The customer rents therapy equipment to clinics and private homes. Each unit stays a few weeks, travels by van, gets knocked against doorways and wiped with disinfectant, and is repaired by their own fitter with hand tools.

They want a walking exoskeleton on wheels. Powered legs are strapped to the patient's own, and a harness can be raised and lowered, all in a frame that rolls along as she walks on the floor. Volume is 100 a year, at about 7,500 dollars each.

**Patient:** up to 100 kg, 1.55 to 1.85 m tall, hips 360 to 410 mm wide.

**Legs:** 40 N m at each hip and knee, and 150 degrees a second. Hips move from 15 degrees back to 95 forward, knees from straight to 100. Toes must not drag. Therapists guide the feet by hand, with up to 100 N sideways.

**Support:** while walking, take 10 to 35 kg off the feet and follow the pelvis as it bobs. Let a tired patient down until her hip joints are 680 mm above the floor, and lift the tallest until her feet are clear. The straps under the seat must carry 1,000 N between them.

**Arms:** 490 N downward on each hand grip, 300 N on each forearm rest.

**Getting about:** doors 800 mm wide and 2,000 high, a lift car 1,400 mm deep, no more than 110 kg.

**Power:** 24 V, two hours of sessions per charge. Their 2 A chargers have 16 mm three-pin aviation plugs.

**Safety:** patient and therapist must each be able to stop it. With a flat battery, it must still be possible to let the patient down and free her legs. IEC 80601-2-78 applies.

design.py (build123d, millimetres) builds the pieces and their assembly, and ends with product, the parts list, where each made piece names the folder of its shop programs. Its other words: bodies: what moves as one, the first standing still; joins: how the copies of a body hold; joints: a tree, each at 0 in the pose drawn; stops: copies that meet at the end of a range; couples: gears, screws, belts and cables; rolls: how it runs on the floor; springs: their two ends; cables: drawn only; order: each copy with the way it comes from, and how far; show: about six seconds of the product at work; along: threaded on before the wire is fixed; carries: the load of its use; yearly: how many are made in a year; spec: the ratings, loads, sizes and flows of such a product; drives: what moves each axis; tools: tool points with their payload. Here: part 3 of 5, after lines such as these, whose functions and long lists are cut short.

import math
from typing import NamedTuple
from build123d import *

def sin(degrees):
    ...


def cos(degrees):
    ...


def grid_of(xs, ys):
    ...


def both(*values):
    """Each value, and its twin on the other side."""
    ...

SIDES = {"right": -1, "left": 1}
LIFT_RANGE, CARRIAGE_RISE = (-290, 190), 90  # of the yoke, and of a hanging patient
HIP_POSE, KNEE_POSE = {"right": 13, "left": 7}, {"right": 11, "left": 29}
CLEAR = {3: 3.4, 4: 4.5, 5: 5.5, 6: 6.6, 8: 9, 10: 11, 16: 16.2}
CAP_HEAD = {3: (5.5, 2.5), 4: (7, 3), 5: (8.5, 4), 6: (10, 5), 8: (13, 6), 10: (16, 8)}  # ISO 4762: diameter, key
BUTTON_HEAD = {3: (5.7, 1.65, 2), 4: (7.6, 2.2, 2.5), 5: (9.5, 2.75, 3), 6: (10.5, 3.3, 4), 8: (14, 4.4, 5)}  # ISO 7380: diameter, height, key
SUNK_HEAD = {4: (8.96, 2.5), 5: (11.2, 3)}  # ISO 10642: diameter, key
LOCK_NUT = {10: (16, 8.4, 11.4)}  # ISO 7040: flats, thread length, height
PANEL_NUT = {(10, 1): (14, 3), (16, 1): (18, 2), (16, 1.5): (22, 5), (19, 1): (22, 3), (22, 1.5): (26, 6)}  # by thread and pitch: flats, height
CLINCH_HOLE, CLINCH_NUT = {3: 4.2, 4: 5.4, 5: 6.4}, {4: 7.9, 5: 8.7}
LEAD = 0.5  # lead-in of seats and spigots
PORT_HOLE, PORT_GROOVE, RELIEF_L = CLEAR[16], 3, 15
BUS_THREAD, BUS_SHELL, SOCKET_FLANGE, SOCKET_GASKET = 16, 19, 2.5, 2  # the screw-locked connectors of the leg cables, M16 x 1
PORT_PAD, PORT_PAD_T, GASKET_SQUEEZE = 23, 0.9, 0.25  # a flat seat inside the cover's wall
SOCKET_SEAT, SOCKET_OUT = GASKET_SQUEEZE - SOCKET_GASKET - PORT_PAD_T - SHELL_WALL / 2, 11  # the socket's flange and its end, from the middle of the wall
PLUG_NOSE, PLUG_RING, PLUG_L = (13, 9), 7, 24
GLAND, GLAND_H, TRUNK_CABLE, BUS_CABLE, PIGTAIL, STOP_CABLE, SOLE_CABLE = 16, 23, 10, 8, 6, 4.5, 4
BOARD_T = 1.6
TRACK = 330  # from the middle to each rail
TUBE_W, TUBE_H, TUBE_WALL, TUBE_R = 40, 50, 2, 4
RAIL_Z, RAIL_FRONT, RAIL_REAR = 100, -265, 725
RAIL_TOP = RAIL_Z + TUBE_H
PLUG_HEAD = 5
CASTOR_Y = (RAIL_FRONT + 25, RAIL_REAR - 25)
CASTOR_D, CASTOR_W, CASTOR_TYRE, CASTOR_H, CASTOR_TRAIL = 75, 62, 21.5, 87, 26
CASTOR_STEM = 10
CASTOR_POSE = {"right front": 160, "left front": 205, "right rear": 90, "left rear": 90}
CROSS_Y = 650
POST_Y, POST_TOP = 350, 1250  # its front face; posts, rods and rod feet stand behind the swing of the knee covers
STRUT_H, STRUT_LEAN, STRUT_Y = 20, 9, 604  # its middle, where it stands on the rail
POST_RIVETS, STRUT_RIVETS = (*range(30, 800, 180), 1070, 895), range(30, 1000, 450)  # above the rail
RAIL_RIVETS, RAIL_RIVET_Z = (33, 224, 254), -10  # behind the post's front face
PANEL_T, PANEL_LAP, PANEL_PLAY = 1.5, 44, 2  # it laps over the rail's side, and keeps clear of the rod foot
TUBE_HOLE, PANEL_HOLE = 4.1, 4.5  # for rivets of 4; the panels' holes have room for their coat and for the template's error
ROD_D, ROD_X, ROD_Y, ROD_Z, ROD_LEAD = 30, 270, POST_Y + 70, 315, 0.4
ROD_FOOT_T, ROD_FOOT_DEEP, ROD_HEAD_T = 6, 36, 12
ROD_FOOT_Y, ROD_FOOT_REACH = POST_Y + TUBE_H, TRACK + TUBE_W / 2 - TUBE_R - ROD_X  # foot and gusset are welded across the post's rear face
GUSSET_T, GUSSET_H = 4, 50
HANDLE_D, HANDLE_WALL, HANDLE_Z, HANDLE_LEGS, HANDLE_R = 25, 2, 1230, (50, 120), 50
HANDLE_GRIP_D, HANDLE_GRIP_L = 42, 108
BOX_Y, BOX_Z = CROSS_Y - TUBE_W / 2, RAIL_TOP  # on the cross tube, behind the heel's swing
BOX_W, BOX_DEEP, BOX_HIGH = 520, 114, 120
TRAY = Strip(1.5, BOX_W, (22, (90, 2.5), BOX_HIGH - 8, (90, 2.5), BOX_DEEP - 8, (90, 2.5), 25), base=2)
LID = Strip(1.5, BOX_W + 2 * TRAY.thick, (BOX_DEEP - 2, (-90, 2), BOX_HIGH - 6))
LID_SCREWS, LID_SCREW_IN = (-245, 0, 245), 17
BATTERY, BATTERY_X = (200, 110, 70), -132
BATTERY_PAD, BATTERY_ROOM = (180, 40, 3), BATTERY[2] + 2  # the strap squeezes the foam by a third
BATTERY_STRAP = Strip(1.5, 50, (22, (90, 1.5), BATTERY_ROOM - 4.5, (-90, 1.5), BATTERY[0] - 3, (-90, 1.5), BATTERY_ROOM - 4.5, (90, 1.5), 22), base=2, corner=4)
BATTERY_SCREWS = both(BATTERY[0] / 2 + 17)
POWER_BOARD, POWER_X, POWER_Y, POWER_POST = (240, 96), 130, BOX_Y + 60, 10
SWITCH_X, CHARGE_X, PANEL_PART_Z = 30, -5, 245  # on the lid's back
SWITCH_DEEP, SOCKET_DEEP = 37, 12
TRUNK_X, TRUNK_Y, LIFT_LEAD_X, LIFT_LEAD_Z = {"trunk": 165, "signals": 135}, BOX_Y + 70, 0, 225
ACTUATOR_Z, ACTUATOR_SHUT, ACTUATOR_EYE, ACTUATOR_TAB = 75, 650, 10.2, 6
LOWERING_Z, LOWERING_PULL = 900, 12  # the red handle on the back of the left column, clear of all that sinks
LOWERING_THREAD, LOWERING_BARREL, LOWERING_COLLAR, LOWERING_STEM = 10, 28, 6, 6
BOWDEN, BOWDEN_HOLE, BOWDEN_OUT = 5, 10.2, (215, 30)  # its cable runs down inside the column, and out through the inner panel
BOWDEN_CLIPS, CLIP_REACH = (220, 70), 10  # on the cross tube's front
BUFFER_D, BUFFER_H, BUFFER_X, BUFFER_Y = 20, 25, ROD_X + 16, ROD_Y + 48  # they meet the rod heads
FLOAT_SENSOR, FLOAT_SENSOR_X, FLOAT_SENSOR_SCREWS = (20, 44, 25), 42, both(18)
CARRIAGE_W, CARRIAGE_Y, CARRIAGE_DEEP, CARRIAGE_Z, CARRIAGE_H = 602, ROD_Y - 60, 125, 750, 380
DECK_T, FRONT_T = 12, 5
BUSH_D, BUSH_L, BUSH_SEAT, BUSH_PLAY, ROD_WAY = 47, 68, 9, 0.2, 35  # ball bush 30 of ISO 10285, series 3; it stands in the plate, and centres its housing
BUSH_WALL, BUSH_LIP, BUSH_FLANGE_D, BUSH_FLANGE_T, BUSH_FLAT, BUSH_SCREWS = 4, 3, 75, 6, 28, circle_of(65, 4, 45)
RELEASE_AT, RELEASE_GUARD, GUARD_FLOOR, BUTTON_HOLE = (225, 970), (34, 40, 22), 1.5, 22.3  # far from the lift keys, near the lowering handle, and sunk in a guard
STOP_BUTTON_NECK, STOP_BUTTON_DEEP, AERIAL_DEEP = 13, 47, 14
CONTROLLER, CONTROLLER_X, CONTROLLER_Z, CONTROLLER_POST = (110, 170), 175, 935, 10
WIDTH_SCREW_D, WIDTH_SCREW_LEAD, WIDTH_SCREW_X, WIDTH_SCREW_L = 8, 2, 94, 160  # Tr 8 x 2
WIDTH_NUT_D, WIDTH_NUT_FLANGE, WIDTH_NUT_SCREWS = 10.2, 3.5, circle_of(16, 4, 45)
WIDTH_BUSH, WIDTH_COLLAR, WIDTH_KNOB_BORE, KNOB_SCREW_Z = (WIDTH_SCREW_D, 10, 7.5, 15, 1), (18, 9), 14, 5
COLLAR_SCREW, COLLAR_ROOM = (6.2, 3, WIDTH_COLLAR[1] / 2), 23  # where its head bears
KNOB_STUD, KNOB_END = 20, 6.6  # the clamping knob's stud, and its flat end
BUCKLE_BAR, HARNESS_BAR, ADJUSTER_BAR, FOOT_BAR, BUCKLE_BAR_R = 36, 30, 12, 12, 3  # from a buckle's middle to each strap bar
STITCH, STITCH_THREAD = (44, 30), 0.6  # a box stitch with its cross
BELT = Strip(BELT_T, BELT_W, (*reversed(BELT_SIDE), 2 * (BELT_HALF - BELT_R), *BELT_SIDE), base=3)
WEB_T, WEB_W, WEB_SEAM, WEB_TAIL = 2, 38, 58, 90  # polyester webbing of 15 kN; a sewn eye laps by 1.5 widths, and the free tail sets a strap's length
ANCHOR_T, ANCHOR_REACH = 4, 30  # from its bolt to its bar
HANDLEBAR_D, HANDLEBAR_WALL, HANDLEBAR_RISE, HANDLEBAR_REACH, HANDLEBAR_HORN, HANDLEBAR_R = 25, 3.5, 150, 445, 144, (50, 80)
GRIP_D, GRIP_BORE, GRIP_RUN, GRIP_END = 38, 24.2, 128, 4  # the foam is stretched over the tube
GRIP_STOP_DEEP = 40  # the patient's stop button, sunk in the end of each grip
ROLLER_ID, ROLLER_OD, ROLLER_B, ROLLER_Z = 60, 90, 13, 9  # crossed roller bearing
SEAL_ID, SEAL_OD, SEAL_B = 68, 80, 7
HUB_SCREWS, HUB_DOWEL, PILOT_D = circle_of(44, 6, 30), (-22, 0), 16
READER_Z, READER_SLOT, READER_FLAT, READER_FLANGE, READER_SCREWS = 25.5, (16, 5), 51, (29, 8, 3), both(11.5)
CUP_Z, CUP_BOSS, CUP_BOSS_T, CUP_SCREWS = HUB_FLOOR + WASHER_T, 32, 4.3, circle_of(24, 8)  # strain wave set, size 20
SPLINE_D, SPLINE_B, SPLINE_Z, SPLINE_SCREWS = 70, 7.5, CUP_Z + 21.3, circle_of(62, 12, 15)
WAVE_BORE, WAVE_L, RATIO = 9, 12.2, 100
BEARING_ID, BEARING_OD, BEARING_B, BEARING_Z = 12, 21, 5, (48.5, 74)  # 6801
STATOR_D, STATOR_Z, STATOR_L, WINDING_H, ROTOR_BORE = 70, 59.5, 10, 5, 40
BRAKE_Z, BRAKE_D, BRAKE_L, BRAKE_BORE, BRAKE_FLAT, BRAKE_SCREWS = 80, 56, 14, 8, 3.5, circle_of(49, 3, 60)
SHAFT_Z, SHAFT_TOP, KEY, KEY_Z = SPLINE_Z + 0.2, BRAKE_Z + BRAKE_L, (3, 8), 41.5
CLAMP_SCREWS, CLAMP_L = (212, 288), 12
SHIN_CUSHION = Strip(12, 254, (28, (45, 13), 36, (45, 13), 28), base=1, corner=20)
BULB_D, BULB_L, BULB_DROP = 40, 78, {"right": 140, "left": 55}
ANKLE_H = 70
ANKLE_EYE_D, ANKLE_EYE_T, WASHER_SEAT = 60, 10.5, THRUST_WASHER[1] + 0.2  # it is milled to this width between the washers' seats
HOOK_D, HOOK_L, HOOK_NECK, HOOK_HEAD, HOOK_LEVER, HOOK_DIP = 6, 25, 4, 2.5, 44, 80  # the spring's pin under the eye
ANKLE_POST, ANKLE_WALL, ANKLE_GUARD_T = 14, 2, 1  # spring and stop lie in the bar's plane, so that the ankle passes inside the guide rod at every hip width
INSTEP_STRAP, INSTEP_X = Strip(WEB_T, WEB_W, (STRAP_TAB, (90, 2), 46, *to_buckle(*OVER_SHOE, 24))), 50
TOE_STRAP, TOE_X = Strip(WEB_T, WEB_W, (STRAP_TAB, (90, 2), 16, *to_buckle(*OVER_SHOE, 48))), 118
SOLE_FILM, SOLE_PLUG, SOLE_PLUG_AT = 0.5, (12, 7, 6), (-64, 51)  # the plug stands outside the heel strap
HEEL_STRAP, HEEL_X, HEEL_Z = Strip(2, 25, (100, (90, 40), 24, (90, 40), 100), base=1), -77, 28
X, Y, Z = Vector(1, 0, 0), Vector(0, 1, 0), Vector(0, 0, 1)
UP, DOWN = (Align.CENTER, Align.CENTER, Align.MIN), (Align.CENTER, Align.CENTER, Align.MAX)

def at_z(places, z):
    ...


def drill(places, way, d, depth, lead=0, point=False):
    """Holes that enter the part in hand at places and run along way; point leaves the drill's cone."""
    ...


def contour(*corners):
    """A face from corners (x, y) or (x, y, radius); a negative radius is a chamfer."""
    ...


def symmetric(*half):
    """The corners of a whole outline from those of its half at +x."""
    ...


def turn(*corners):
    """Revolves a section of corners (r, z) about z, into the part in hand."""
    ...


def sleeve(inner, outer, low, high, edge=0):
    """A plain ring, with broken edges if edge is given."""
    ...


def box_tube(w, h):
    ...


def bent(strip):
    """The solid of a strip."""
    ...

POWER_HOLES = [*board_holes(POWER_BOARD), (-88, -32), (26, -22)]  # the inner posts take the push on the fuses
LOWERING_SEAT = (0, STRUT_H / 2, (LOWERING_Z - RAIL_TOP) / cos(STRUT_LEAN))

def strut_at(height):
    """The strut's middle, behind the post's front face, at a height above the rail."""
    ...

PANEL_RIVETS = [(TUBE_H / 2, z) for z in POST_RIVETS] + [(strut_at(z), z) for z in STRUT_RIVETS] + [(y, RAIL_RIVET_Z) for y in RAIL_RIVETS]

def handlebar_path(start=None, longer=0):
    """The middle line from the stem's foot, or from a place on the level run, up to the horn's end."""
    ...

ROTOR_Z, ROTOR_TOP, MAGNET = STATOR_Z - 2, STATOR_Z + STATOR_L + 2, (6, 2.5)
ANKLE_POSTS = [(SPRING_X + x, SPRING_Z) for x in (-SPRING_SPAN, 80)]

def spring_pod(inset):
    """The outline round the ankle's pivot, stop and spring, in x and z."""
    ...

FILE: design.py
def make_ankle_cover():
    """It lies on the ear's inner face, and keeps shoe and trousers from the spring and the stop."""
    def pod(inset):
        with BuildPart() as body:
            extrude(spring_pod(inset), ANKLE_POST + ANKLE_WALL - inset, dir=-Z)
            fillet(body.edges().group_by(Axis.Z)[0], 3 - inset)
        return body.part

    room = ANKLE_EYE_D / 2 + 1.5
    with BuildPart() as cover:
        add(pod(0))
        add(pod(ANKLE_WALL), mode=Mode.SUBTRACT)
        with BuildSketch(Plane((0, ANKLE_H, 0))):  # the shank bar swings here
            Circle(room)
            add(contour(*symmetric((room - 2, 0), (room + 12, 2 * room))))
        extrude(amount=-ANKLE_POST - ANKLE_WALL, mode=Mode.SUBTRACT)
        drill(at_z(ANKLE_POSTS, -ANKLE_POST), -Z, CLEAR[4], ANKLE_WALL)
    return cover.part


def make_left_ankle_cover():
    with BuildPart() as cover:
        add(mirror(make_ankle_cover(), Plane.YZ, mode=Mode.PRIVATE))
    return cover.part


def make_instep_strap():
    return bent(INSTEP_STRAP)


def make_toe_strap():
    return bent(TOE_STRAP)


def make_heel_strap():
    return bent(HEEL_STRAP)


# ---- Bought parts

def key_socket(across, top, depth):
    with BuildSketch(Plane.XY.offset(top)) as hexagon:
        RegularPolygon(across / 2, 6, major_radius=False)
    extrude(hexagon.sketch, depth, dir=-Z, mode=Mode.SUBTRACT)


def make_cap_screw(d, length):
    head, key = CAP_HEAD[d]
    with BuildPart() as screw:
        turn((0, -length), (d / 2, -length, -min(0.12 * d, 0.6)), (d / 2, 0), (head / 2, 0), (head / 2, d, -0.1 * d), (0, d))
        key_socket(key, d, 0.55 * d)
    return screw.part


def make_button_screw(d, length):
    head, high, key = BUTTON_HEAD[d]
    with BuildPart() as screw:
        turn((0, -length), (d / 2, -length, -min(0.12 * d, 0.6)), (d / 2, 0), (head / 2, 0), (head / 2, 0.15 * high), (0.42 * head, 0.55 * high), (0.62 * key, high), (0, high))
        key_socket(key, high, 0.6 * high)
    return screw.part


def make_set_screw(d, length):
    with BuildPart() as screw:
        turn((0, -length), (d / 2, -length, -0.6), (d / 2, 0), (0, 0))
        key_socket(d / 2, 0, 0.6 * d)
    return screw.part


def make_countersunk_screw(d, length):
    head, key = SUNK_HEAD[d]
    with BuildPart() as screw:
        turn((0, -length), (d / 2, -length, -0.1 * d), (d / 2, (d - head) / 2), (head / 2, 0), (0, 0))
        key_socket(key, 0, 0.4 * d)
    return screw.part


def make_lock_nut(d):
    flats, thread, high = LOCK_NUT[d]
    with BuildPart() as nut:
        with BuildSketch():
            RegularPolygon(flats / 2, 6, major_radius=False)
        extrude(amount=thread)
        Cylinder(0.46 * flats, high, align=UP)
        drill([(0, 0, 0)], Z, d, high)
    return nut.part


def make_clinch_nut(d):
    with BuildPart() as nut:
        turn((d / 2, -0.9), (CLINCH_HOLE[d] / 2, -0.9), (CLINCH_HOLE[d] / 2, 0), (CLINCH_NUT[d] / 2, 0), (CLINCH_NUT[d] / 2, 2), (d / 2, 2))
    return nut.part


def make_clinch_standoff():
    return sleeve(3, CLINCH_HOLE[3], 0, POWER_POST)


def make_clamp_screw():
    with BuildPart() as screw:  # its brass tip ends on z = 0
        turn((0, 0), (1.9, 0), (1.9, 1.9), (4, 1.9, -0.7), (4, CLAMP_L), (0, CLAMP_L))
        key_socket(4, CLAMP_L, 5)
    return screw.part


def make_blind_rivet():
    grip = PANEL_T + TUBE_WALL
    with BuildPart() as rivet:
        turn((0, -grip - 4), (2.15, -grip - 4), (2.9, -grip - 1.6), (2, -grip), (2, 0), (4.2, 0), (4.2, 0.6), (2.7, 1.4), (1.2, 1.7), (1.2, 0.5), (0, 0.5))
    return rivet.part


def make_dowel(d, length):
    return sleeve(0, d, 0, length, 0.4)


def make_spring_pin():
    """About its neck; the ridges beside its grooves are drawn as a thicker end."""
    r, root, groove = HOOK_D / 2, HOOK_HEAD - HOOK_L, 1.1
    with BuildPart() as pin:
        turn((0, root), (r + 0.02, root, -LEAD), (r + 0.02, root + HOOK_L / 2), (r, root + HOOK_L / 2), (r, -groove), (HOOK_NECK / 2, -groove, 0.8), (HOOK_NECK / 2, groove, 0.8), (r, groove),
             (r, HOOK_HEAD, -LEAD), (0, HOOK_HEAD))
    return pin.part


def make_standoff(d, length, stud):
    with BuildPart() as post:
        with BuildSketch():
            RegularPolygon(d / 2 + 1, 6, major_radius=False)
        extrude(amount=length)
        Cylinder(d / 2, stud, align=DOWN)
        drill([(0, 0, length)], -Z, d, 7)
    return post.part


def make_flanged_bush(bore, outer, length, flange, thick):
    with BuildPart() as bush:
        turn((bore / 2 + 0.03, thick - length), (outer / 2, thick - length, -0.4), (outer / 2, 0), (flange / 2, 0), (flange / 2, thick), (bore / 2 + 0.03, thick))
    return bush.part


def make_strain_relief(bore):
    groove, lip, neck = PORT_GROOVE / 2, -PORT_GROOVE / 2 - PORT_PAD_T, PORT_HOLE / 2
    with BuildPart() as boot:  # it is moulded on the cable, and its lip snaps through the wall
        turn((bore / 2, lip - 2), (neck, lip - 2), (neck + 1.2, lip), (neck, lip), (neck, groove), (neck + 2, groove), (neck + 2, groove + 2, 0.8),
             (neck, groove + 2), (bore / 2 + 1, RELIEF_L), (bore / 2, RELIEF_L))
    return boot.part


def make_bus_socket():
    bore, floor, back = PLUG_NOSE[0] / 2 + 0.1, SOCKET_OUT - PLUG_NOSE[1] - 0.5, SOCKET_SEAT - SOCKET_FLANGE
    with BuildPart() as socket:  # it goes through the wall from inside; pins and key are left out
        turn((PIGTAIL / 2, back), (BUS_SHELL / 2, back, -LEAD), (BUS_SHELL / 2, SOCKET_SEAT), (BUS_THREAD / 2, SOCKET_SEAT), (BUS_THREAD / 2, SOCKET_OUT, -LEAD),
             (bore, SOCKET_OUT), (bore, floor), (PIGTAIL / 2, floor))
    return socket.part


def make_bus_plug():
    (nose, deep), ring, body = PLUG_NOSE, BUS_SHELL / 2, BUS_THREAD / 2
    with BuildPart() as plug:  # body, cable clamp and coupling ring are drawn as one
        turn((BUS_CABLE / 2, -deep), (nose / 2, -deep, -LEAD), (nose / 2, 0), (body, 0), (body, -PLUG_RING), (ring, -PLUG_RING, -LEAD), (ring, 4, -LEAD), (body, 4),
             (body, PLUG_L - 10), (BUS_CABLE / 2 + 1, PLUG_L), (BUS_CABLE / 2, PLUG_L))
    return plug.part


def make_grommet(wall, bore):
    neck = BOWDEN_HOLE / 2
    with BuildPart() as grommet:
        turn((bore / 2, -wall - 1.5), (neck + 2, -wall - 1.5, 1), (neck + 2, -wall), (neck, -wall), (neck, 0), (neck + 2, 0), (neck + 2, 1.5, 1), (bore / 2, 1.5))
    return grommet.part


CLIP_LOOP = (CLIP_REACH, 0, (BOWDEN + PANEL_T) / 2)


def make_cable_clip():
    with BuildPart() as clip:
        with BuildSketch(Plane.XZ):
            with Locations((CLIP_REACH, 0)):
                Rectangle(CLIP_REACH + 6, PANEL_T, align=(Align.MAX, Align.MIN))
            with Locations(CLIP_LOOP[::2]):
                Circle(CLIP_LOOP[2])
                Circle(BOWDEN / 2, mode=Mode.SUBTRACT)
        extrude(amount=5, both=True)
        drill([(0, 0, 0)], Z, PANEL_HOLE, PANEL_T)
    return clip.part


def make_cable_gland():
    with BuildPart() as gland:  # body, seal and dome nut are drawn as one
        turn((0, -7), (GLAND / 2, -7, -0.7), (GLAND / 2, 6.5), (9.1, 6.5), (9.1, GLAND_H, 3.5), (0, GLAND_H))
        for low, high in ((0, 5.5), (6.5, 15)):
            with BuildSketch(Plane.XY.offset(low)):
                RegularPolygon(9.5, 6, major_radius=False)
            extrude(amount=high - low)
        drill([(0, 0, -7)], Z, TRUNK_CABLE, GLAND_H + 7)
    return gland.part


def make_tube_plug():
    with BuildPart() as plug:
        with BuildSketch():
            RectangleRounded(TUBE_W, TUBE_H, TUBE_R)
        extrude(amount=PLUG_HEAD)
        fillet(plug.edges().group_by(Axis.Z)[-1], 1.5)
        extrude(box_tube(TUBE_W - 2 * TUBE_WALL, TUBE_H - 2 * TUBE_WALL), 15, dir=-Z)
    return plug.part


def make_tube_cap():
    inner = HANDLEBAR_D / 2 - HANDLEBAR_WALL + 0.3  # the rubber is squeezed into the bore
    with BuildPart() as cap:
        turn((STOP_CABLE / 2, -3), (HANDLEBAR_D / 2 - 0.2, -3, 2), (HANDLEBAR_D / 2 - 0.2, 0), (inner, 0), (inner, 11, -1), (inner - 2, 11), (inner - 2, 0), (STOP_CABLE / 2, 0))
    return cap.part


def make_star_knob():
    with BuildPart() as knob:
        with BuildSketch(Plane.XY.offset(13)) as star:
            Circle(20)
            with PolarLocations(22.4, 7):
                Circle(6, mode=Mode.SUBTRACT)
            fillet(star.vertices(), 2.4)
        extrude(amount=13)
        with Locations((0, 0, -10)):
            Sphere(36, mode=Mode.INTERSECT)
        Cylinder(7, 13, align=UP)
        turn((0, -KNOB_STUD), (4, -KNOB_STUD, KNOB_END / 2 - 4), (4, 0), (0, 0))
    return knob.part


CASTOR_AXLE = Plane((CASTOR_TRAIL, 0, CASTOR_D / 2 - CASTOR_H), x_dir=X, z_dir=Y)
CASTOR_GAP = CASTOR_W - 2 * CASTOR_TYRE


def make_castor_stem():
    with BuildPart() as stem:
        turn((0, -36), (CASTOR_STEM / 2, -36), (CASTOR_STEM / 2, 15, -1), (0, 15))
        with BuildSketch():
            RegularPolygon(8, 6, major_radius=False)
        extrude(amount=-3)
    return stem.part


def make_castor_body():
    with BuildPart() as body:
        with Locations(CASTOR_AXLE):
            Cylinder(CASTOR_D / 2 - 3, CASTOR_GAP - 1)
        with Locations((0, 0, -3.1)):
            Cylinder(15, 45, align=DOWN)
        with Locations(CASTOR_AXLE.offset(CASTOR_GAP / 2 - 0.5), CASTOR_AXLE.offset(-CASTOR_W / 2 - 0.5)):  # room for the wheels
            Cylinder(CASTOR_D / 2 + 1, CASTOR_TYRE + 1, align=UP, mode=Mode.SUBTRACT)
        pedal = contour((CASTOR_TRAIL + 14, -26), (CASTOR_TRAIL + 38, -34, 2), (CASTOR_TRAIL + 39, -26, 2), (CASTOR_TRAIL + 18, -14, 4))
        extrude(Plane.XZ * pedal, CASTOR_GAP / 2 - 1, both=True)  # the brake's pedal, drawn fast to the body
        drill([(0, 0, 0)], -Z, 10.1, 36.2)
        drill([CASTOR_AXLE.offset(-CASTOR_W / 2).origin], Y, 8.1, CASTOR_W)
    return body.part


def make_castor_wheels():
    hub, inner, outer = CASTOR_D / 2 - 7, CASTOR_GAP / 2 - 0.3, CASTOR_W / 2
    with BuildPart() as wheels:
        turn((0, -outer), (hub, -outer, 2), (hub, -inner), (4, -inner), (4, inner), (hub, inner), (hub, outer, 2), (0, outer))
    return wheels.part


def make_castor_tyre():
    with BuildPart() as tyre:
        turn((CASTOR_D / 2 - 7, -CASTOR_TYRE / 2), (CASTOR_D / 2, -CASTOR_TYRE / 2, 3), (CASTOR_D / 2, CASTOR_TYRE / 2, 3), (CASTOR_D / 2 - 7, CASTOR_TYRE / 2))
    return tyre.part


def make_handle_grip():
    with BuildPart() as grip:
        turn((GRIP_BORE / 2, -HANDLE_GRIP_L), (HANDLE_GRIP_D / 2, -HANDLE_GRIP_L, 4), (HANDLE_GRIP_D / 2, GRIP_END, 8), (0, GRIP_END), (0, 0), (GRIP_BORE / 2, 0))
    return grip.part


def make_handlebar_grip():
    start = HANDLEBAR_R[1] + GRIP_RUN - HANDLEBAR_REACH
    with BuildPart() as grip:
        with BuildSketch(Plane((0, start, HANDLEBAR_RISE), z_dir=-Y)):
            Circle(GRIP_D / 2)
            Circle(GRIP_BORE / 2, mode=Mode.SUBTRACT)
        sweep(path=handlebar_path(start, GRIP_END))
        fillet(grip.faces().sort_by(Axis.Z)[-1].outer_wire().edges(), 3)
    return grip.part


def make_grip_stop():
    bore = HANDLEBAR_D / 2 - HANDLEBAR_WALL - 0.1  # it is bedded in silicone, which takes up the scatter of the raw bore
    with BuildPart() as button:  # its cap goes in and latches, but is drawn fast to its body
        turn((0, -GRIP_STOP_DEEP), (bore, -GRIP_STOP_DEEP, -1), (bore, 0), (11.5, 0), (11.5, 2), (9, 2), (9, GRIP_END + 1, 1.5), (0, GRIP_END + 1))
    return button.part


def make_width_nut():
    bore = WIDTH_SCREW_D / 2 + 0.03
    with BuildPart() as nut:
        turn((bore, -10), (WIDTH_NUT_D / 2, -10, -LEAD), (WIDTH_NUT_D / 2, 0), (11, 0), (11, WIDTH_NUT_FLANGE), (bore, WIDTH_NUT_FLANGE))
        drill(at_z(WIDTH_NUT_SCREWS, 0), Z, CLEAR[3], WIDTH_NUT_FLANGE)
    return nut.part


def make_width_collar():
    outer, length = WIDTH_COLLAR
    with BuildPart() as collar:
        add(sleeve(WIDTH_SCREW_D, outer, 0, length, 0.4))
        Box(outer, 1, length, align=(Align.MIN, Align.CENTER, Align.MIN), mode=Mode.SUBTRACT)
        for way, d, depth in ((Y, 6, outer), (-Y, CLEAR[3], COLLAR_SCREW[1]), (-Y, 3, outer)):
            drill([COLLAR_SCREW], way, d, depth)
    return collar.part


def make_width_knob():
    with BuildPart() as knob:
        turn((0, 0), (9, 0, -LEAD), (9, 10), (16, 10, 1), (16, 24, 3), (0, 24))
        with PolarLocations(17.5, 12):
            Cylinder(2.5, 24, align=UP, mode=Mode.SUBTRACT)
        drill([(0, 0, 0)], Z, WIDTH_SCREW_D, WIDTH_KNOB_BORE)
        drill([(0, 0, KNOB_SCREW_Z)], X, 4, 9)
    return knob.part


def make_plunger_body(size):
    with BuildPart() as body:
        with BuildSketch():
            RegularPolygon(size.flats / 2, 6, major_radius=False)
        extrude(amount=size.collar)
        turn((0, -size.length), (size.thread / 2, -size.length, -1), (size.thread / 2, 0), (0, 0))
        drill([(0, 0, size.collar)], -Z, size.pin + 0.02, size.collar + size.length)
    return body.part


def make_plunger_pin(size):
    tip, pin, top = -size.length - size.pin, size.pin / 2 - 0.02, size.collar + size.high
    with BuildPart() as plunger:
        turn((0, tip), (pin, tip, -0.8), (pin, size.collar), (size.flats / 2, size.collar), (size.flats / 2, top - 10, 2), (size.knob / 2, top - 8, 2), (size.knob / 2, top, 3), (0, top))
    return plunger.part


ACTUATOR_MOTOR_X, ACTUATOR_LEAD, ACTUATOR_RELEASE = -46, (-80, 0, 50), (-74, 13, 34)

def make_lift_actuator_housing():
    """The rear pin runs along y, and the motor stands at -x."""
    top = ACTUATOR_SHUT - 21.6
    with BuildPart() as housing:
        with BuildSketch(Plane.XY.offset(18)):
            with Locations((ACTUATOR_MOTOR_X / 2, 0)):
                SlotCenterToCenter(-ACTUATOR_MOTOR_X, 52)
        extrude(amount=45)
        with Locations((ACTUATOR_MOTOR_X, 0, 63)):
            Cylinder(21, 92, align=UP)
        Box(28, 28, 18, align=UP)
        Cylinder(14, 28, rotation=(90, 0, 0))
        with Locations((0, 0, -2)):
            Box(56, ACTUATOR_TAB + 0.2, 28, mode=Mode.SUBTRACT)
        drill([(0, -14, 0)], Y, ACTUATOR_EYE, 28)
        turn((0, 63), (19, 63), (19, top - 14), (20.5, top - 14), (20.5, top), (0, top))
        drill([(0, 0, top)], -Z, 25.2, top - 63)
        with Locations(Plane(ACTUATOR_LEAD, z_dir=X), Plane(ACTUATOR_RELEASE, z_dir=X)):
            Cylinder(5, 10, align=UP)
    return housing.part


def make_lift_actuator_rod():
    """From its eye; the pin runs along y."""
    with BuildPart() as rod:
        turn((0, 63 - ACTUATOR_SHUT), (12.5, 63 - ACTUATOR_SHUT), (12.5, 12.5, -2), (0, 12.5))
        with Locations((0, 0, 2)):
            Box(50, ACTUATOR_TAB + 0.2, 25, mode=Mode.SUBTRACT)
        drill([(0, -14, 0)], Y, ACTUATOR_EYE, 28)
    return rod.part


def make_lowering_barrel():
    with BuildPart() as barrel:
        with BuildSketch():
            RegularPolygon(8, 6, major_radius=False)
        extrude(amount=LOWERING_COLLAR)
        turn((0, -LOWERING_BARREL), (LOWERING_THREAD / 2, -LOWERING_BARREL, -LEAD), (LOWERING_THREAD / 2, 0), (0, 0))
        drill([(0, 0, LOWERING_COLLAR)], -Z, LOWERING_STEM + 0.1, LOWERING_COLLAR + LOWERING_BARREL - 2)
    return barrel.part


def make_lowering_handle():
    stem, low, top = LOWERING_STEM / 2, 3 - LOWERING_BARREL, LOWERING_COLLAR + 34
    with BuildPart() as handle:  # a T-grip; while it is pulled against its spring, the cable eases the screw's brake, and the load sinks slowly without power
        turn((0, low), (stem, low), (stem, LOWERING_COLLAR), (6, LOWERING_COLLAR), (6, top - 6), (0, top - 6))
        with BuildSketch(Plane.XZ):
            with Locations((0, top - 6)):
                SlotOverall(56, 12)
        extrude(amount=7, both=True)
    return handle.part


def make_buffer():
    with BuildPart() as buffer:
        turn((0, -12), (3, -12, -0.6), (3, 0), (BUFFER_D / 2, 0), (BUFFER_D / 2, BUFFER_H, 2), (0, BUFFER_H))
    return buffer.part


def make_float_sensor():
    with BuildPart() as sensor:  # it looks up at the yoke's foot
        Box(*FLOAT_SENSOR, align=UP)
        fillet(sensor.edges().filter_by(Axis.Z), 2)
        drill([(0, 0, FLOAT_SENSOR[2])], -Z, 10, 1)
        drill([(0, y, 0) for y in FLOAT_SENSOR_SCREWS], Z, CLEAR[3], FLOAT_SENSOR[2])
    return sensor.part


def make_ball_bush():
    return sleeve(ROD_D + 0.04, BUSH_D, 0, BUSH_L, 0.6)  # its ball tracks rock in the shell, and follow the rod's bow


def make_battery(size):
    with BuildPart() as pack:
        Box(*size, align=UP)
        fillet(pack.edges(), 4)
    return pack.part


def make_battery_pad():
    with BuildPart() as pad:
        Box(*BATTERY_PAD, align=DOWN)
    return pad.part


def make_charging_socket():
    with BuildPart() as socket:  # GX16; its flange seats behind the panel
        turn((0, -SOCKET_DEEP), (5, -SOCKET_DEEP), (5, -7.5), (8, -7.5), (8, -2.5), (9.5, -2.5), (9.5, 0), (8, 0), (8, 11.5), (6.6, 11.5), (6.6, 2), (0, 2))
        with PolarLocations(3.8, 3):
            Cylinder(1, 9, align=UP)
    return socket.part


def make_panel_part(thread, collar, high, deep):
    """A switch or socket with a threaded body; its collar seats on z = 0."""
    with BuildPart() as body:
        turn((0, -deep), (thread / 2, -deep, -1), (thread / 2, 0), (collar / 2, 0), (collar / 2, high, -1), (thread / 2 - 3, high), (thread / 2 - 3, high - 1), (0, high - 1))
    return body.part


def make_release_guard():
    bore, outer, high = RELEASE_GUARD
    with BuildPart() as guard:
        turn((BUTTON_HOLE / 2, 0), (outer / 2, 0), (outer / 2, high, 1), (bore / 2, high, 1), (bore / 2, GUARD_FLOOR), (BUTTON_HOLE / 2, GUARD_FLOOR))
    return guard.part


def make_panel_nut(thread, pitch):
    flats, high = PANEL_NUT[thread, pitch]
    with BuildPart() as nut:
        with BuildSketch():
            RegularPolygon(flats / 2, 6, major_radius=False)
            Circle(thread / 2, mode=Mode.SUBTRACT)
        extrude(amount=high)
    return nut.part


def make_stop_button_contacts():
    with BuildPart() as contacts:  # two blocks on a coupling that clips to the body's end
        with Locations((0, 0, -STOP_BUTTON_NECK)):
            Box(29.5, 29.5, 6, align=DOWN)
            Box(20, 38, STOP_BUTTON_DEEP - STOP_BUTTON_NECK, align=DOWN)
    return contacts.part


def make_stop_button_head():
    with BuildPart() as head:
        turn((0, 10), (7.9, 10), (7.9, 20), (20, 20, 2), (20, 37, 9), (0, 39))
    return head.part


def roller_ring(seat, way):
    """One ring of the crossed roller bearing; the row of rollers is drawn as a ridge on the inner one."""
    pitch, mid, half = 37.1 + 0.05 * way, ROLLER_B / 2, 3.4
    land = pitch + 0.25 * way
    with BuildPart() as ring:
        turn((seat / 2, 0, -0.6), (land, 0), (land, mid - half), (pitch + 0.3, mid - half + 0.01), (pitch + 0.3 + half, mid), (pitch + 0.3, mid + half - 0.01), (land, mid + half), (land, ROLLER_B), (seat / 2, ROLLER_B, -0.6))
    return ring.part


def make_output_bearing_inner_ring():
    return roller_ring(ROLLER_ID, -1)


def make_output_bearing_outer_ring():
    return roller_ring(ROLLER_OD, 1)


def make_rotor_bearing_inner_ring():
    return sleeve(BEARING_ID, 14.9, 0, BEARING_B, 0.3)


def make_rotor_bearing_outer_ring():
    return sleeve(15, BEARING_OD, 0, BEARING_B, 0.3)


def make_shaft_seal():
    with BuildPart() as seal:
        turn((SEAL_OD / 2, 0), (SEAL_OD / 2, SEAL_B), (SEAL_OD / 2 - 1.5, SEAL_B), (SEAL_OD / 2 - 1.5, 1.5), (SEAL_ID / 2 + 2, 1.5), (SEAL_ID / 2 + 2, SEAL_B - 1),
             (SEAL_ID / 2, SEAL_B - 2), (SEAL_ID / 2 + 0.8, 0))
    return seal.part


def make_circular_spline():
    with BuildPart() as ring:  # the fine teeth are drawn as smooth faces
        turn((25.45, 0), (SPLINE_D / 2, 0, -0.7), (SPLINE_D / 2, SPLINE_B, -0.7), (25.45, SPLINE_B))
        drill(at_z(SPLINE_SCREWS, 0), Z, 3.5, SPLINE_B)
    return ring.part


def make_flexspline():
    teeth = SPLINE_Z - CUP_Z
    with BuildPart() as cup:
        turn((PILOT_D / 2, 0), (CUP_BOSS / 2, 0), (CUP_BOSS / 2, 0.3), (22.8, 0.3), (24.9, 2.4), (24.9, teeth - 0.6), (25.2, teeth), (25.2, teeth + SPLINE_B), (24.3, teeth + SPLINE_B),
             (24.3, 2.7), (22.5, 0.9), (CUP_BOSS / 2, 0.9), (CUP_BOSS / 2, CUP_BOSS_T), (PILOT_D / 2, CUP_BOSS_T))
        drill(at_z(CUP_SCREWS, 0), Z, CLEAR[5], CUP_BOSS_T)
    return cup.part


def make_wave_generator():
    with BuildPart() as plug:
        turn((WAVE_BORE / 2, 0, -0.3), (24.1, 0), (24.1, 7.2), (22.2, 7.2), (22.2, 4), (19.4, 4), (19.4, 7.2), (10.45, 7.2), (10.45, WAVE_L), (WAVE_BORE / 2, WAVE_L, -0.4))
        Box(KEY[0], 5.9, WAVE_L, align=(Align.CENTER, Align.MIN, Align.MIN), mode=Mode.SUBTRACT)
    return plug.part


def make_key():
    with BuildPart() as key:
        with BuildSketch():
            SlotOverall(KEY[1], KEY[0])
        extrude(amount=KEY[0])
    return key.part


def make_stator():
    with BuildPart() as stator:
        turn((25.5, 0), (STATOR_D / 2, 0, -0.3), (STATOR_D / 2, STATOR_L), (25.5, STATOR_L))
        with PolarLocations(25.5, 18):
            Box(2.4, 1.2, STATOR_L, align=UP, mode=Mode.SUBTRACT)
    return stator.part


def make_windings():
    with BuildPart() as coils:
        for root, tip in ((0, -WINDING_H), (STATOR_L, STATOR_L + WINDING_H)):
            turn((26.8, root), (33, root), (33, tip, -1.5), (26.8, tip, -1.5))
    return coils.part


def make_rotor():
    return sleeve(ROTOR_BORE, 49.8, 0, ROTOR_TOP - ROTOR_Z, 0.3)


BRAKE_SCREW_Z, BRAKE_LEAD = BRAKE_L - 3.2, (BRAKE_D / 2 * cos(-30), BRAKE_D / 2 * sin(-30), 9)


def make_brake_body():
    with BuildPart() as body:  # friction flange, armature and coil
        turn((6.5, 0), (BRAKE_D / 2, 0), (BRAKE_D / 2, 1.5), (BRAKE_D / 2 - 0.5, 1.5), (BRAKE_D / 2 - 0.5, 6.5), (BRAKE_D / 2, 6.5), (BRAKE_D / 2, BRAKE_L, -0.5), (6.5, BRAKE_L),
             (6.5, 4.6), (21.5, 4.6), (21.5, 1.4), (6.5, 1.4))
        drill(at_z(BRAKE_SCREWS, BRAKE_L), -Z, 3.2, BRAKE_L)
        drill(at_z(BRAKE_SCREWS, BRAKE_L), -Z, 6, BRAKE_L - BRAKE_SCREW_Z)
    return body.part


def make_brake_disc():
    with BuildPart() as disc:
        turn((0, 1.5), (21, 1.5), (21, 4.5), (6, 4.5), (6, 9), (0, 9))
        with BuildSketch():
            Circle(BRAKE_BORE / 2)
            with Locations((0, BRAKE_FLAT + 0.02)):
                Rectangle(BRAKE_BORE, 2, align=(Align.CENTER, Align.MIN), mode=Mode.SUBTRACT)
        extrude(amount=BRAKE_L, mode=Mode.SUBTRACT)
    return disc.part


def make_encoder_ring():
    return sleeve(SEAL_ID + 0.06, SEAL_ID + 4, -2.4, 2.4)


def make_encoder_reader():
    with BuildPart() as reader:
        Box(*READER_FLANGE, align=UP)
        with BuildSketch():
            SlotOverall(READER_SLOT[0] - 0.2, READER_SLOT[1] - 0.2)
        extrude(amount=SEAL_ID / 2 + 2.4 - READER_FLAT)  # it reads across 0.4 of air
        drill([(y, 0, 0) for y in READER_SCREWS], Z, CLEAR[3], READER_FLANGE[2])
    return reader.part


def make_buckle():
    with BuildPart() as buckle:  # plug and socket are drawn as one
        with BuildSketch():
            RectangleRounded(2 * BUCKLE_BAR + 8, 58, 3)
            with Locations(*grid_of(both(BUCKLE_BAR), [0])):
                Rectangle(15, BELT.wide + 1, mode=Mode.SUBTRACT)
            with Locations(*grid_of([-8], both(31))):  # where the prongs are pressed
                Ellipse(11, 7, mode=Mode.SUBTRACT)
        extrude(amount=5, both=True)
        with Locations(*grid_of(both(BUCKLE_BAR), [0])):
            Cylinder(BUCKLE_BAR_R, BELT.wide + 2, rotation=(90, 0, 0))
        with Locations((10, 0, 5)):  # joint of plug and socket
            Box(1, 58, 2, align=DOWN, mode=Mode.SUBTRACT)
    return buckle.part


def make_web_buckle(bar, wide=WEB_W):
    with BuildPart() as buckle:  # frame, tongue and locking bar are drawn as one
        with BuildSketch():
            RectangleRounded(2 * bar + 8, wide + 8, 3)
            with Locations(*grid_of(both(bar), [0])):
                Rectangle(13, wide + 1, mode=Mode.SUBTRACT)
        extrude(amount=4, both=True)
        with Locations(*grid_of(both(bar), [0])):
            Cylinder(BUCKLE_BAR_R, wide + 2, rotation=(90, 0, 0))
    return buckle.part


def make_box_stitch():
    length, width = STITCH
    with BuildPart() as stitch:  # it goes through every layer; only the thread on the top face is drawn
        with BuildSketch():
            Rectangle(length + STITCH_THREAD, width + STITCH_THREAD)
            Rectangle(length - STITCH_THREAD, width - STITCH_THREAD, mode=Mode.SUBTRACT)
            for slant in both(math.degrees(math.atan2(width, length))):
                Rectangle(math.hypot(length, width), STITCH_THREAD, rotation=slant)
        extrude(amount=STITCH_THREAD / 2)
    return stitch.part


def make_harness_anchor():
    """About its bolt; the bar lies toward -y."""
    half, end = WEB_W / 2 + 5, -ANCHOR_REACH - 4
    with BuildPart() as anchor:
        with BuildSketch():
            add(contour(*symmetric((half, end, 3), (half, end + 20, 6), (9, 12, 9))))
            Circle(CLEAR[8] / 2, mode=Mode.SUBTRACT)
            with Locations((0, -ANCHOR_REACH)):
                Rectangle(WEB_W + 1, 13, mode=Mode.SUBTRACT)
        extrude(amount=ANCHOR_T / 2, both=True)
        with Locations((0, -ANCHOR_REACH, 0)):
            Cylinder(BUCKLE_BAR_R, WEB_W + 2, rotation=(0, 90, 0))
    return anchor.part


def make_strap_slide():
    with BuildPart() as slide:  # the webbing's weave through its three bars is drawn straight
        with BuildSketch(Plane.YZ):
            RectangleRounded(WEB_W + 8, 2 * WEB_T + 5, 2)
            Rectangle(WEB_W + 0.5, 2 * WEB_T, mode=Mode.SUBTRACT)
        extrude(amount=13, both=True)
        with Locations(*grid_of(both(5.5), [0])):
            Box(6, WEB_W + 0.5, 20, mode=Mode.SUBTRACT)
    return slide.part


def make_rivet(d, grip):
    with BuildPart() as rivet:
        with BuildSketch(Plane.XZ):
            with BuildLine():
                Polyline((0.875 * d, 0), (d / 2, 0), (d / 2, -grip), (0.875 * d, -grip))
                TangentArc((0, 0.6 * d), (0.875 * d, 0), tangent=(1, 0))
                TangentArc((0, -grip - 0.6 * d), (0.875 * d, -grip), tangent=(1, 0))
                Line((0, 0.6 * d), (0, -grip - 0.6 * d))
            make_face()
        revolve(axis=Axis.Z)
    return rivet.part


def make_shin_cushion():
    return bent(SHIN_CUSHION)


def make_bulb():
    """Hangs from the top of its valve."""
    with BuildPart() as bulb:
        with BuildSketch(Plane.XZ):
            with BuildLine():
                ThreePointArc((6, -22), (BULB_D / 2, -22 - BULB_L / 2), (5, -22 - BULB_L))
                Polyline((5, -22 - BULB_L), (0, -22 - BULB_L), (0, 0), (4, 0), (4, -8), (6, -8), (6, -22))
            make_face()
        revolve(axis=Axis.Z)
    return bulb.part


def make_sole_sensor():
    """Turned over, it serves the other foot."""
    x, y = SOLE_PLUG_AT
    with BuildPart() as film:
        with BuildSketch():
            with Locations((35, 0)):
                RectangleRounded(210, 60, 20)
            with Locations((x, 0)):  # its flat tail
                Rectangle(SOLE_PLUG[0], y + SOLE_PLUG[1] / 2, align=(Align.CENTER, Align.MIN))
        extrude(amount=SOLE_FILM / 2, both=True)
    return film.part


def make_sole_plug():
    with BuildPart() as plug:
        Box(*SOLE_PLUG, align=UP)
    return plug.part


def make_washer(bore, outer, thick):
    return sleeve(bore, outer, 0, thick)


# ---- Where each copy goes, the body that it moves with, and the order of assembly

PLACES, BODIES = {}, {"frame": []}
JOINS, JOINTS, STOPS, COUPLES, SPRINGS, DRIVES, CABLES = [], [], [], [], [], [], []
AT_BENCH = 60  # the usual way in
RAISED = {"lift": CARRIAGE_RISE}  # the feet are clear of the floor


def facing(origin, z_dir, x_dir=None):
    return Plane(origin=origin, x_dir=x_dir, z_dir=z_dir).location


def point(frame, *place):
    return [round(v, 4) for v in (frame * Pos(*place)).position]


def heading(frame, way):
    return [round(v, 7) for v in (frame * Pos(way)).position - frame.position]


class Bench:
    """A group that is built aside, step by step, in coordinates of its own."""

    def __init__(self, name, body, frame=Location(), steps=None):
        self.name, self.body, self.frame, self.steps = name, body, frame, [] if steps is None else steps

    def place(self, piece, *places, body=None):
        done = PLACES.setdefault(piece, [])
        names = [f"{piece}-{len(done) + k + 1}" for k in range(len(places))]
        done.extend(self.frame * place for place in places)
        BODIES.setdefault(body or self.body, []).extend(names)
        return names

    def put(self, names, way=None, travel=AT_BENCH, **words):
        self.steps.append({"put": names, **({"from": heading(self.frame, way), "travel": travel} if way else {}), **words})

    def fit(self, piece, place, way=None, travel=AT_BENCH, body=None, **words):
        return self.fit_all(piece, [place], way, travel, body, **words)[0]

    def fit_all(self, piece, places, way=None, travel=AT_BENCH, body=None, **words):
        names = self.place(piece, *places, body=body)
        self.put(names, way, travel, **words)
        return names

    def screw(self, kind, d, length, heads, way, body=None):
        """Screws whose heads bear at the given places and look along way."""
        return self.fit_all(f"{kind} screw M{d}x{length}", [facing(p, way) for p in heads], way, length + 4, body)

    def washers(self, piece, thick, seats, way):
        """Lays washers on webbing, and gives the places on top of them."""
        self.fit_all(piece, [facing(p, way) for p in seats], way, 8)
        return [Vector(p) + way * thick for p in seats]

    def take(self, group, way=None, travel=AT_BENCH, **words):
        self.steps.append({"group": group.name, "steps": group.steps})
        self.put(["@" + group.name], way, travel, **words)


def join(how, first, *others):
    JOINS.extend([first, other, how] for other in others)


def joint(name, kind, on, moves, frame, axis, span=None, pose=0, **words):
    JOINTS.append({"name": name, "type": kind, "on": on, "moves": moves, "at": point(frame, 0, 0, 0), "axis": heading(frame, axis),
                   **({"range": [end - pose for end in span]} if span else {}), **words})


def flexed(side, hip=None, knee=None):
    """Joint values for a leg's flexions."""
    return {f"{side} {axis}": angle - pose[side] for axis, angle, pose in (("hip", hip, HIP_POSE), ("knee", knee, KNEE_POSE)) if angle is not None}


def stop(name, at, *between):
    STOPS.append({"joint": name, "at": at, "between": list(between)})


def cable(d, *through, finish="black rubber"):
    """through: (body, frame, place, direction), in that frame."""
    CABLES.append({"d": d, "finish": finish, "through": [[body, point(frame, *place), heading(frame, Vector(way).normalized())] for body, frame, place, way in through]})


def on_edge(x, y, z):
    """For a flat piece that stands in the side view: its x rearward, its y up, its thickness toward +x."""
    return facing((x, y, z), X, Y)


def laid(strip, start):
    """Where a strip lies whose flat straight starts at a frame."""
    return start * Pos(strip.legs[2 * strip.base] / 2, 0, 0)


def fit_plunger(bench, piece, size, name, frame):
    """Gives the pin, and the joint value that draws it back."""
    body, pin = bench.place(f"{piece} body", frame) + bench.place(f"{piece} pin", frame, body=name)
    bench.put([body, pin], Vector(heading(frame, Z)), size.length + size.pin + 4)
    joint(name, "slide", bench.body, name, bench.frame * frame, Z, (0, size.pin), holds_by=[pin, body])
    return pin, {name: size.pin}


def fit_board(bench, piece, frame, holes, post):
    """A board on standoffs; frame lies on the face that these are screwed into."""
    out = Vector(heading(frame, Z))
    bench.fit_all(f"Standoff M3x{post}", [frame * Pos(x, y, 0) for x, y in holes], out, 9)
    bench.fit(piece, frame * Pos(0, 0, post), out, 30)
    bench.screw("Button", 3, 6, [point(frame, x, y, post + BOARD_T) for x, y in holes], out)


def fit_panel_part(bench, piece, nut, frame, thick):
    out = Vector(heading(frame, Z))
    bench.fit(piece, frame, out, 45)
    bench.fit(f"Panel nut {nut}", frame * Pos(0, 0, -thick) * Rot(180, 0, 0), -out, 45)


WORLD = Location()
TRAY_AT = facing((0, BOX_Y + BOX_DEEP / 2, BOX_Z), Z, Y)
POWER_AT = Pos(POWER_X, POWER_Y, BOX_Z)
CONTROLLER_AT = facing((CONTROLLER_X, CARRIAGE_Y + FRONT_T, CONTROLLER_Z), Y, -X)
ACTUATOR_AT = Pos(0, ROD_Y, ACTUATOR_Z) * Rot(0, 0, -90)
CLIPS_AT = [facing((x, CROSS_Y - TUBE_W / 2, RAIL_Z + TUBE_H / 2), -Y, Z) for x in BOWDEN_CLIPS]
BOX_MID, BOX_BACK, BOX_TOP = BOX_Y + BOX_DEEP / 2, BOX_Y + BOX_DEEP, BOX_Z + BOX_HIGH


def build_tray():
    """Its nuts and standoffs are pressed in before it is welded."""
    bench = Bench("tray", "frame")
    tray = bench.fit("Base tray", TRAY_AT)
    for d, seats, way in ((4, [(x, BOX_Y + LID_SCREW_IN, BOX_TOP - TRAY.thick) for x in LID_SCREWS], -Z),
                          (4, [(x, BOX_BACK - TRAY.thick, BOX_Z + LID_SCREW_IN) for x in LID_SCREWS], -Y),
                          (5, [(BATTERY_X + x, BOX_MID, BOX_Z) for x in BATTERY_SCREWS], -Z)):
        join("press", tray, *bench.fit_all(f"Clinch nut M{d}", [facing(seat, way) for seat in seats], way, 8))
    join("press", tray, *bench.fit_all("Clinch standoff", [POWER_AT * Pos(x, y, 0) for x, y in POWER_HOLES], -Z, 15))
    for s in (-1, 1):
        join("weld", tray, bench.fit("Tray end", on_edge((s * (BOX_W + TRAY.thick) - TRAY.thick) / 2, BOX_MID, BOX_Z + BOX_HIGH / 2), s * X))
    return bench, tray


def build_weldment(shop):
    """MIG welded in a jig, then powder coated."""
    rails, tubes = {}, {}
    for side, s in SIDES.items():
        x = s * TRACK
        column = Bench(f"{side} column", "frame")
        rails[s] = rail = column.fit("Rail", Pos(x, RAIL_FRONT, RAIL_Z + TUBE_H / 2))
        join("weld", rail, *column.fit_all("Castor boss", [Pos(x, y, CASTOR_H) for y in CASTOR_Y], -Z))
        post = column.fit("Post", Pos(x, POST_Y + TUBE_H / 2, RAIL_TOP), Z)
        gusset = column.fit("Rod gusset", facing((s * ROD_X, ROD_FOOT_Y + GUSSET_T / 2, ROD_Z - ROD_FOOT_T), -s * Y, s * X), Y)
        foot = column.fit("Rod foot", Pos(s * ROD_X, ROD_Y, ROD_Z - ROD_FOOT_T / 2) * Rot(0, 90 - 90 * s, 0) * Pos(0, 0, -ROD_FOOT_T / 2), Y)
        strut = column.fit("Strut", strut_frame(s), Z)
        cap = column.fit("Column cap", Pos(x, POST_Y, POST_TOP), Z)
        handle = column.fit("Rear handle", handle_frame(s), Y)
        tubes[s] = [post] * len(POST_RIVETS) + [strut] * len(STRUT_RIVETS) + [rail] * len(RAIL_RIVETS)
        join("weld", post, rail, cap, gusset, foot)
        join("weld", strut, rail, cap, handle)
        join("weld", gusset, foot)
        if s < 0:
            shop.steps += column.steps
            cross = shop.fit("Cross tube", facing((TUBE_W / 2 - TRACK, CROSS_Y, RAIL_Z + TUBE_H / 2), X, Y), X)
            bench, tray = build_tray()
            shop.take(bench, Z)
            join("weld", cross, tray, shop.fit("Actuator foot", on_edge(-ACTUATOR_TAB / 2, ROD_Y, ACTUATOR_Z), -Z))
        else:
            shop.take(column, X)
    join("weld", cross, *rails.values())
    return rails, tubes, cross


def strut_frame(s):
    return Pos(s * TRACK, STRUT_Y, RAIL_TOP) * Rot(STRUT_LEAN, 0, 0)


def lowering_frames(s):
    """On the strut's rear face, and on the inner panel's face where the cable comes out; both look outward."""
    return strut_frame(s) * facing(LOWERING_SEAT, Y, Z), facing((s * (TRACK - TUBE_W / 2 - PANEL_T), POST_Y + BOWDEN_OUT[0], RAIL_TOP + BOWDEN_OUT[1]), -s * X)


def handle_frame(s):
    rear = POST_Y + strut_at(HANDLE_Z - RAIL_TOP) + STRUT_H / 2 / cos(STRUT_LEAN)
    return Pos(s * TRACK, rear, HANDLE_Z) * Rot(STRUT_LEAN, 0, 0) * Rot(0, 90 + 90 * s, 0)


def build_castor(shop, name, x, y):
    at = Pos(x, y, CASTOR_H) * Rot(0, 0, CASTOR_POSE[name])
    axle = at * CASTOR_AXLE.location
    swivel, wheel = f"{name} swivel", f"{name} wheel"
    tyres = shop.place("Castor tyre", *[axle * Pos(0, 0, z) for z in both((CASTOR_W - CASTOR_TYRE) / 2)], body=wheel)
    shop.put(shop.place("Castor stem", at) + shop.place("Castor body", at, body=swivel) + shop.place("Castor wheels", axle, body=wheel) + tyres, -Z, 25)
    joint(swivel, "hinge", "frame", swivel, at, Z)
    joint(wheel, "hinge", swivel, wheel, axle, Z)


def build_frame(shop):
    rails, tubes, cross = build_weldment(shop)
    for side, s in SIDES.items():
        for end, y, way, castor_y in (("front", RAIL_FRONT, -Y, CASTOR_Y[0]), ("rear", RAIL_REAR, Y, CASTOR_Y[1])):
            join("press", rails[s], shop.fit("Tube plug", facing((s * TRACK, y, RAIL_Z + TUBE_H / 2), way, X), way, 25))
            build_castor(shop, f"{side} {end}", s * TRACK, castor_y)
        pull, way_out = lowering_frames(s)
        rearward = Vector(heading(pull, Z))
        if side == "left":
            barrel, handle = shop.place("Lowering barrel", pull) + shop.place("Lowering handle", pull, body="lowering handle")
            shop.put([barrel, handle], rearward, LOWERING_BARREL + 4)
            shop.fit("Panel nut M10x1", pull * Pos(0, 0, -STRUT_H) * Rot(180, 0, 0), -rearward, 15)
            joint("lowering handle", "slide", "frame", "lowering handle", pull, Z, (0, LOWERING_PULL), holds_by=[handle, barrel])
        else:
            join("snap", tubes[s][len(POST_RIVETS)], shop.fit("Hole plug", pull, rearward, 10))
        for piece, way in (("Outer panel", s * X), ("Inner panel", -s * X)):
            face = s * TRACK + way.X * (TUBE_W / 2 + PANEL_T)
            panel = shop.fit(piece, on_edge(face - (way.X + 1) * PANEL_T / 2, POST_Y, RAIL_TOP), way, 80)
            rivets = shop.fit_all("Blind rivet", [facing((face, POST_Y + y, RAIL_TOP + z), way) for y, z in PANEL_RIVETS], way, 12)
            for rivet, tube in zip(rivets, tubes[s]):
                join("stake", rivet, panel, tube)
        join("snap", panel, shop.fit("Grommet", way_out, -s * X, 10))  # the right one keeps its skin
        join("stake", shop.fit("Blind rivet", facing((s * TRACK, POST_Y, RAIL_TOP + POST_RIVETS[-1]), -Y), -Y, 12), tubes[s][0])
    clips = shop.fit_all("Cable clip", CLIPS_AT, -Y, 10)
    for rivet, clip in zip(shop.fit_all("Blind rivet", [at * Pos(0, 0, PANEL_T) for at in CLIPS_AT], -Y, 12), clips):
        join("stake", rivet, clip, cross)

    floor, over_the_lip = BOX_Z + TRAY.thick, [[0, 0, 32], [0, 130, 0]]
    shop.fit("Battery", Pos(BATTERY_X, BOX_MID, floor), path=over_the_lip)
    clamp = Bench("battery clamp", "frame", Pos(BATTERY_X, BOX_MID, floor + BATTERY_ROOM))
    join("glue", clamp.fit("Battery strap", WORLD), clamp.fit("Battery pad", WORLD, -Z, 80))
    shop.take(clamp, Z, 170)
    shop.screw("Button", 5, 6, [(BATTERY_X + x, BOX_MID, floor + BATTERY_STRAP.thick) for x in BATTERY_SCREWS], Z)
    shop.fit("Power board", POWER_AT * Pos(0, 0, POWER_POST), path=over_the_lip)
    shop.screw("Button", 3, 6, [point(POWER_AT, x, y, POWER_POST + BOARD_T) for x, y in POWER_HOLES], Z)
    fit_panel_part(shop, "Cable gland", "M16x1.5", facing((LIFT_LEAD_X, BOX_Y, LIFT_LEAD_Z), -Y, X), TRAY.thick)
    box = Bench("battery box lid", "frame")
    top, back = BOX_TOP + LID.thick, BOX_BACK + LID.thick
    box.fit("Base lid", facing((0, BOX_Y + LID.legs[0] / 2, BOX_TOP), Z, Y))
    for x in TRUNK_X.values():
        fit_panel_part(box, "Cable gland", "M16x1.5", Pos(x, TRUNK_Y, top), LID.thick)
    fit_panel_part(box, "Main switch", "M19x1", facing((SWITCH_X, back, PANEL_PART_Z), Y, X), LID.thick)
    box.fit("Charging socket", facing((CHARGE_X, BOX_BACK, PANEL_PART_Z), Y, X), -Y, 20)
    box.fit("Panel nut M16x1", facing((CHARGE_X, back, PANEL_PART_Z), Y, X), Y, 15)
    shop.take(box, Y, 130)
    shop.screw("Button", 4, 8, [(x, BOX_Y + LID_SCREW_IN, top) for x in LID_SCREWS], Z)
    shop.screw("Button", 4, 8, [(x, back, BOX_Z + LID_SCREW_IN) for x in LID_SCREWS], Y)


def build_deck(piece, frame):
    bench = Bench(piece.lower(), "carriage", frame)
    plate = bench.fit(piece, WORLD)
    bench.fit_all("Ball bush", [Pos(x, 0, DECK_T - BUSH_SEAT) for x in both(ROD_X)], Z, 20)
    bench.fit_all("Bush housing", [Rot(0, 0, turned) * Pos(ROD_X, 0, DECK_T) for turned in (180, 0)], Z)
    bench.screw("Cap", 5, 16, [(x + u, v, DECK_T + BUSH_FLANGE_T) for x in both(ROD_X) for u, v in BUSH_SCREWS], Z)
    return bench, plate
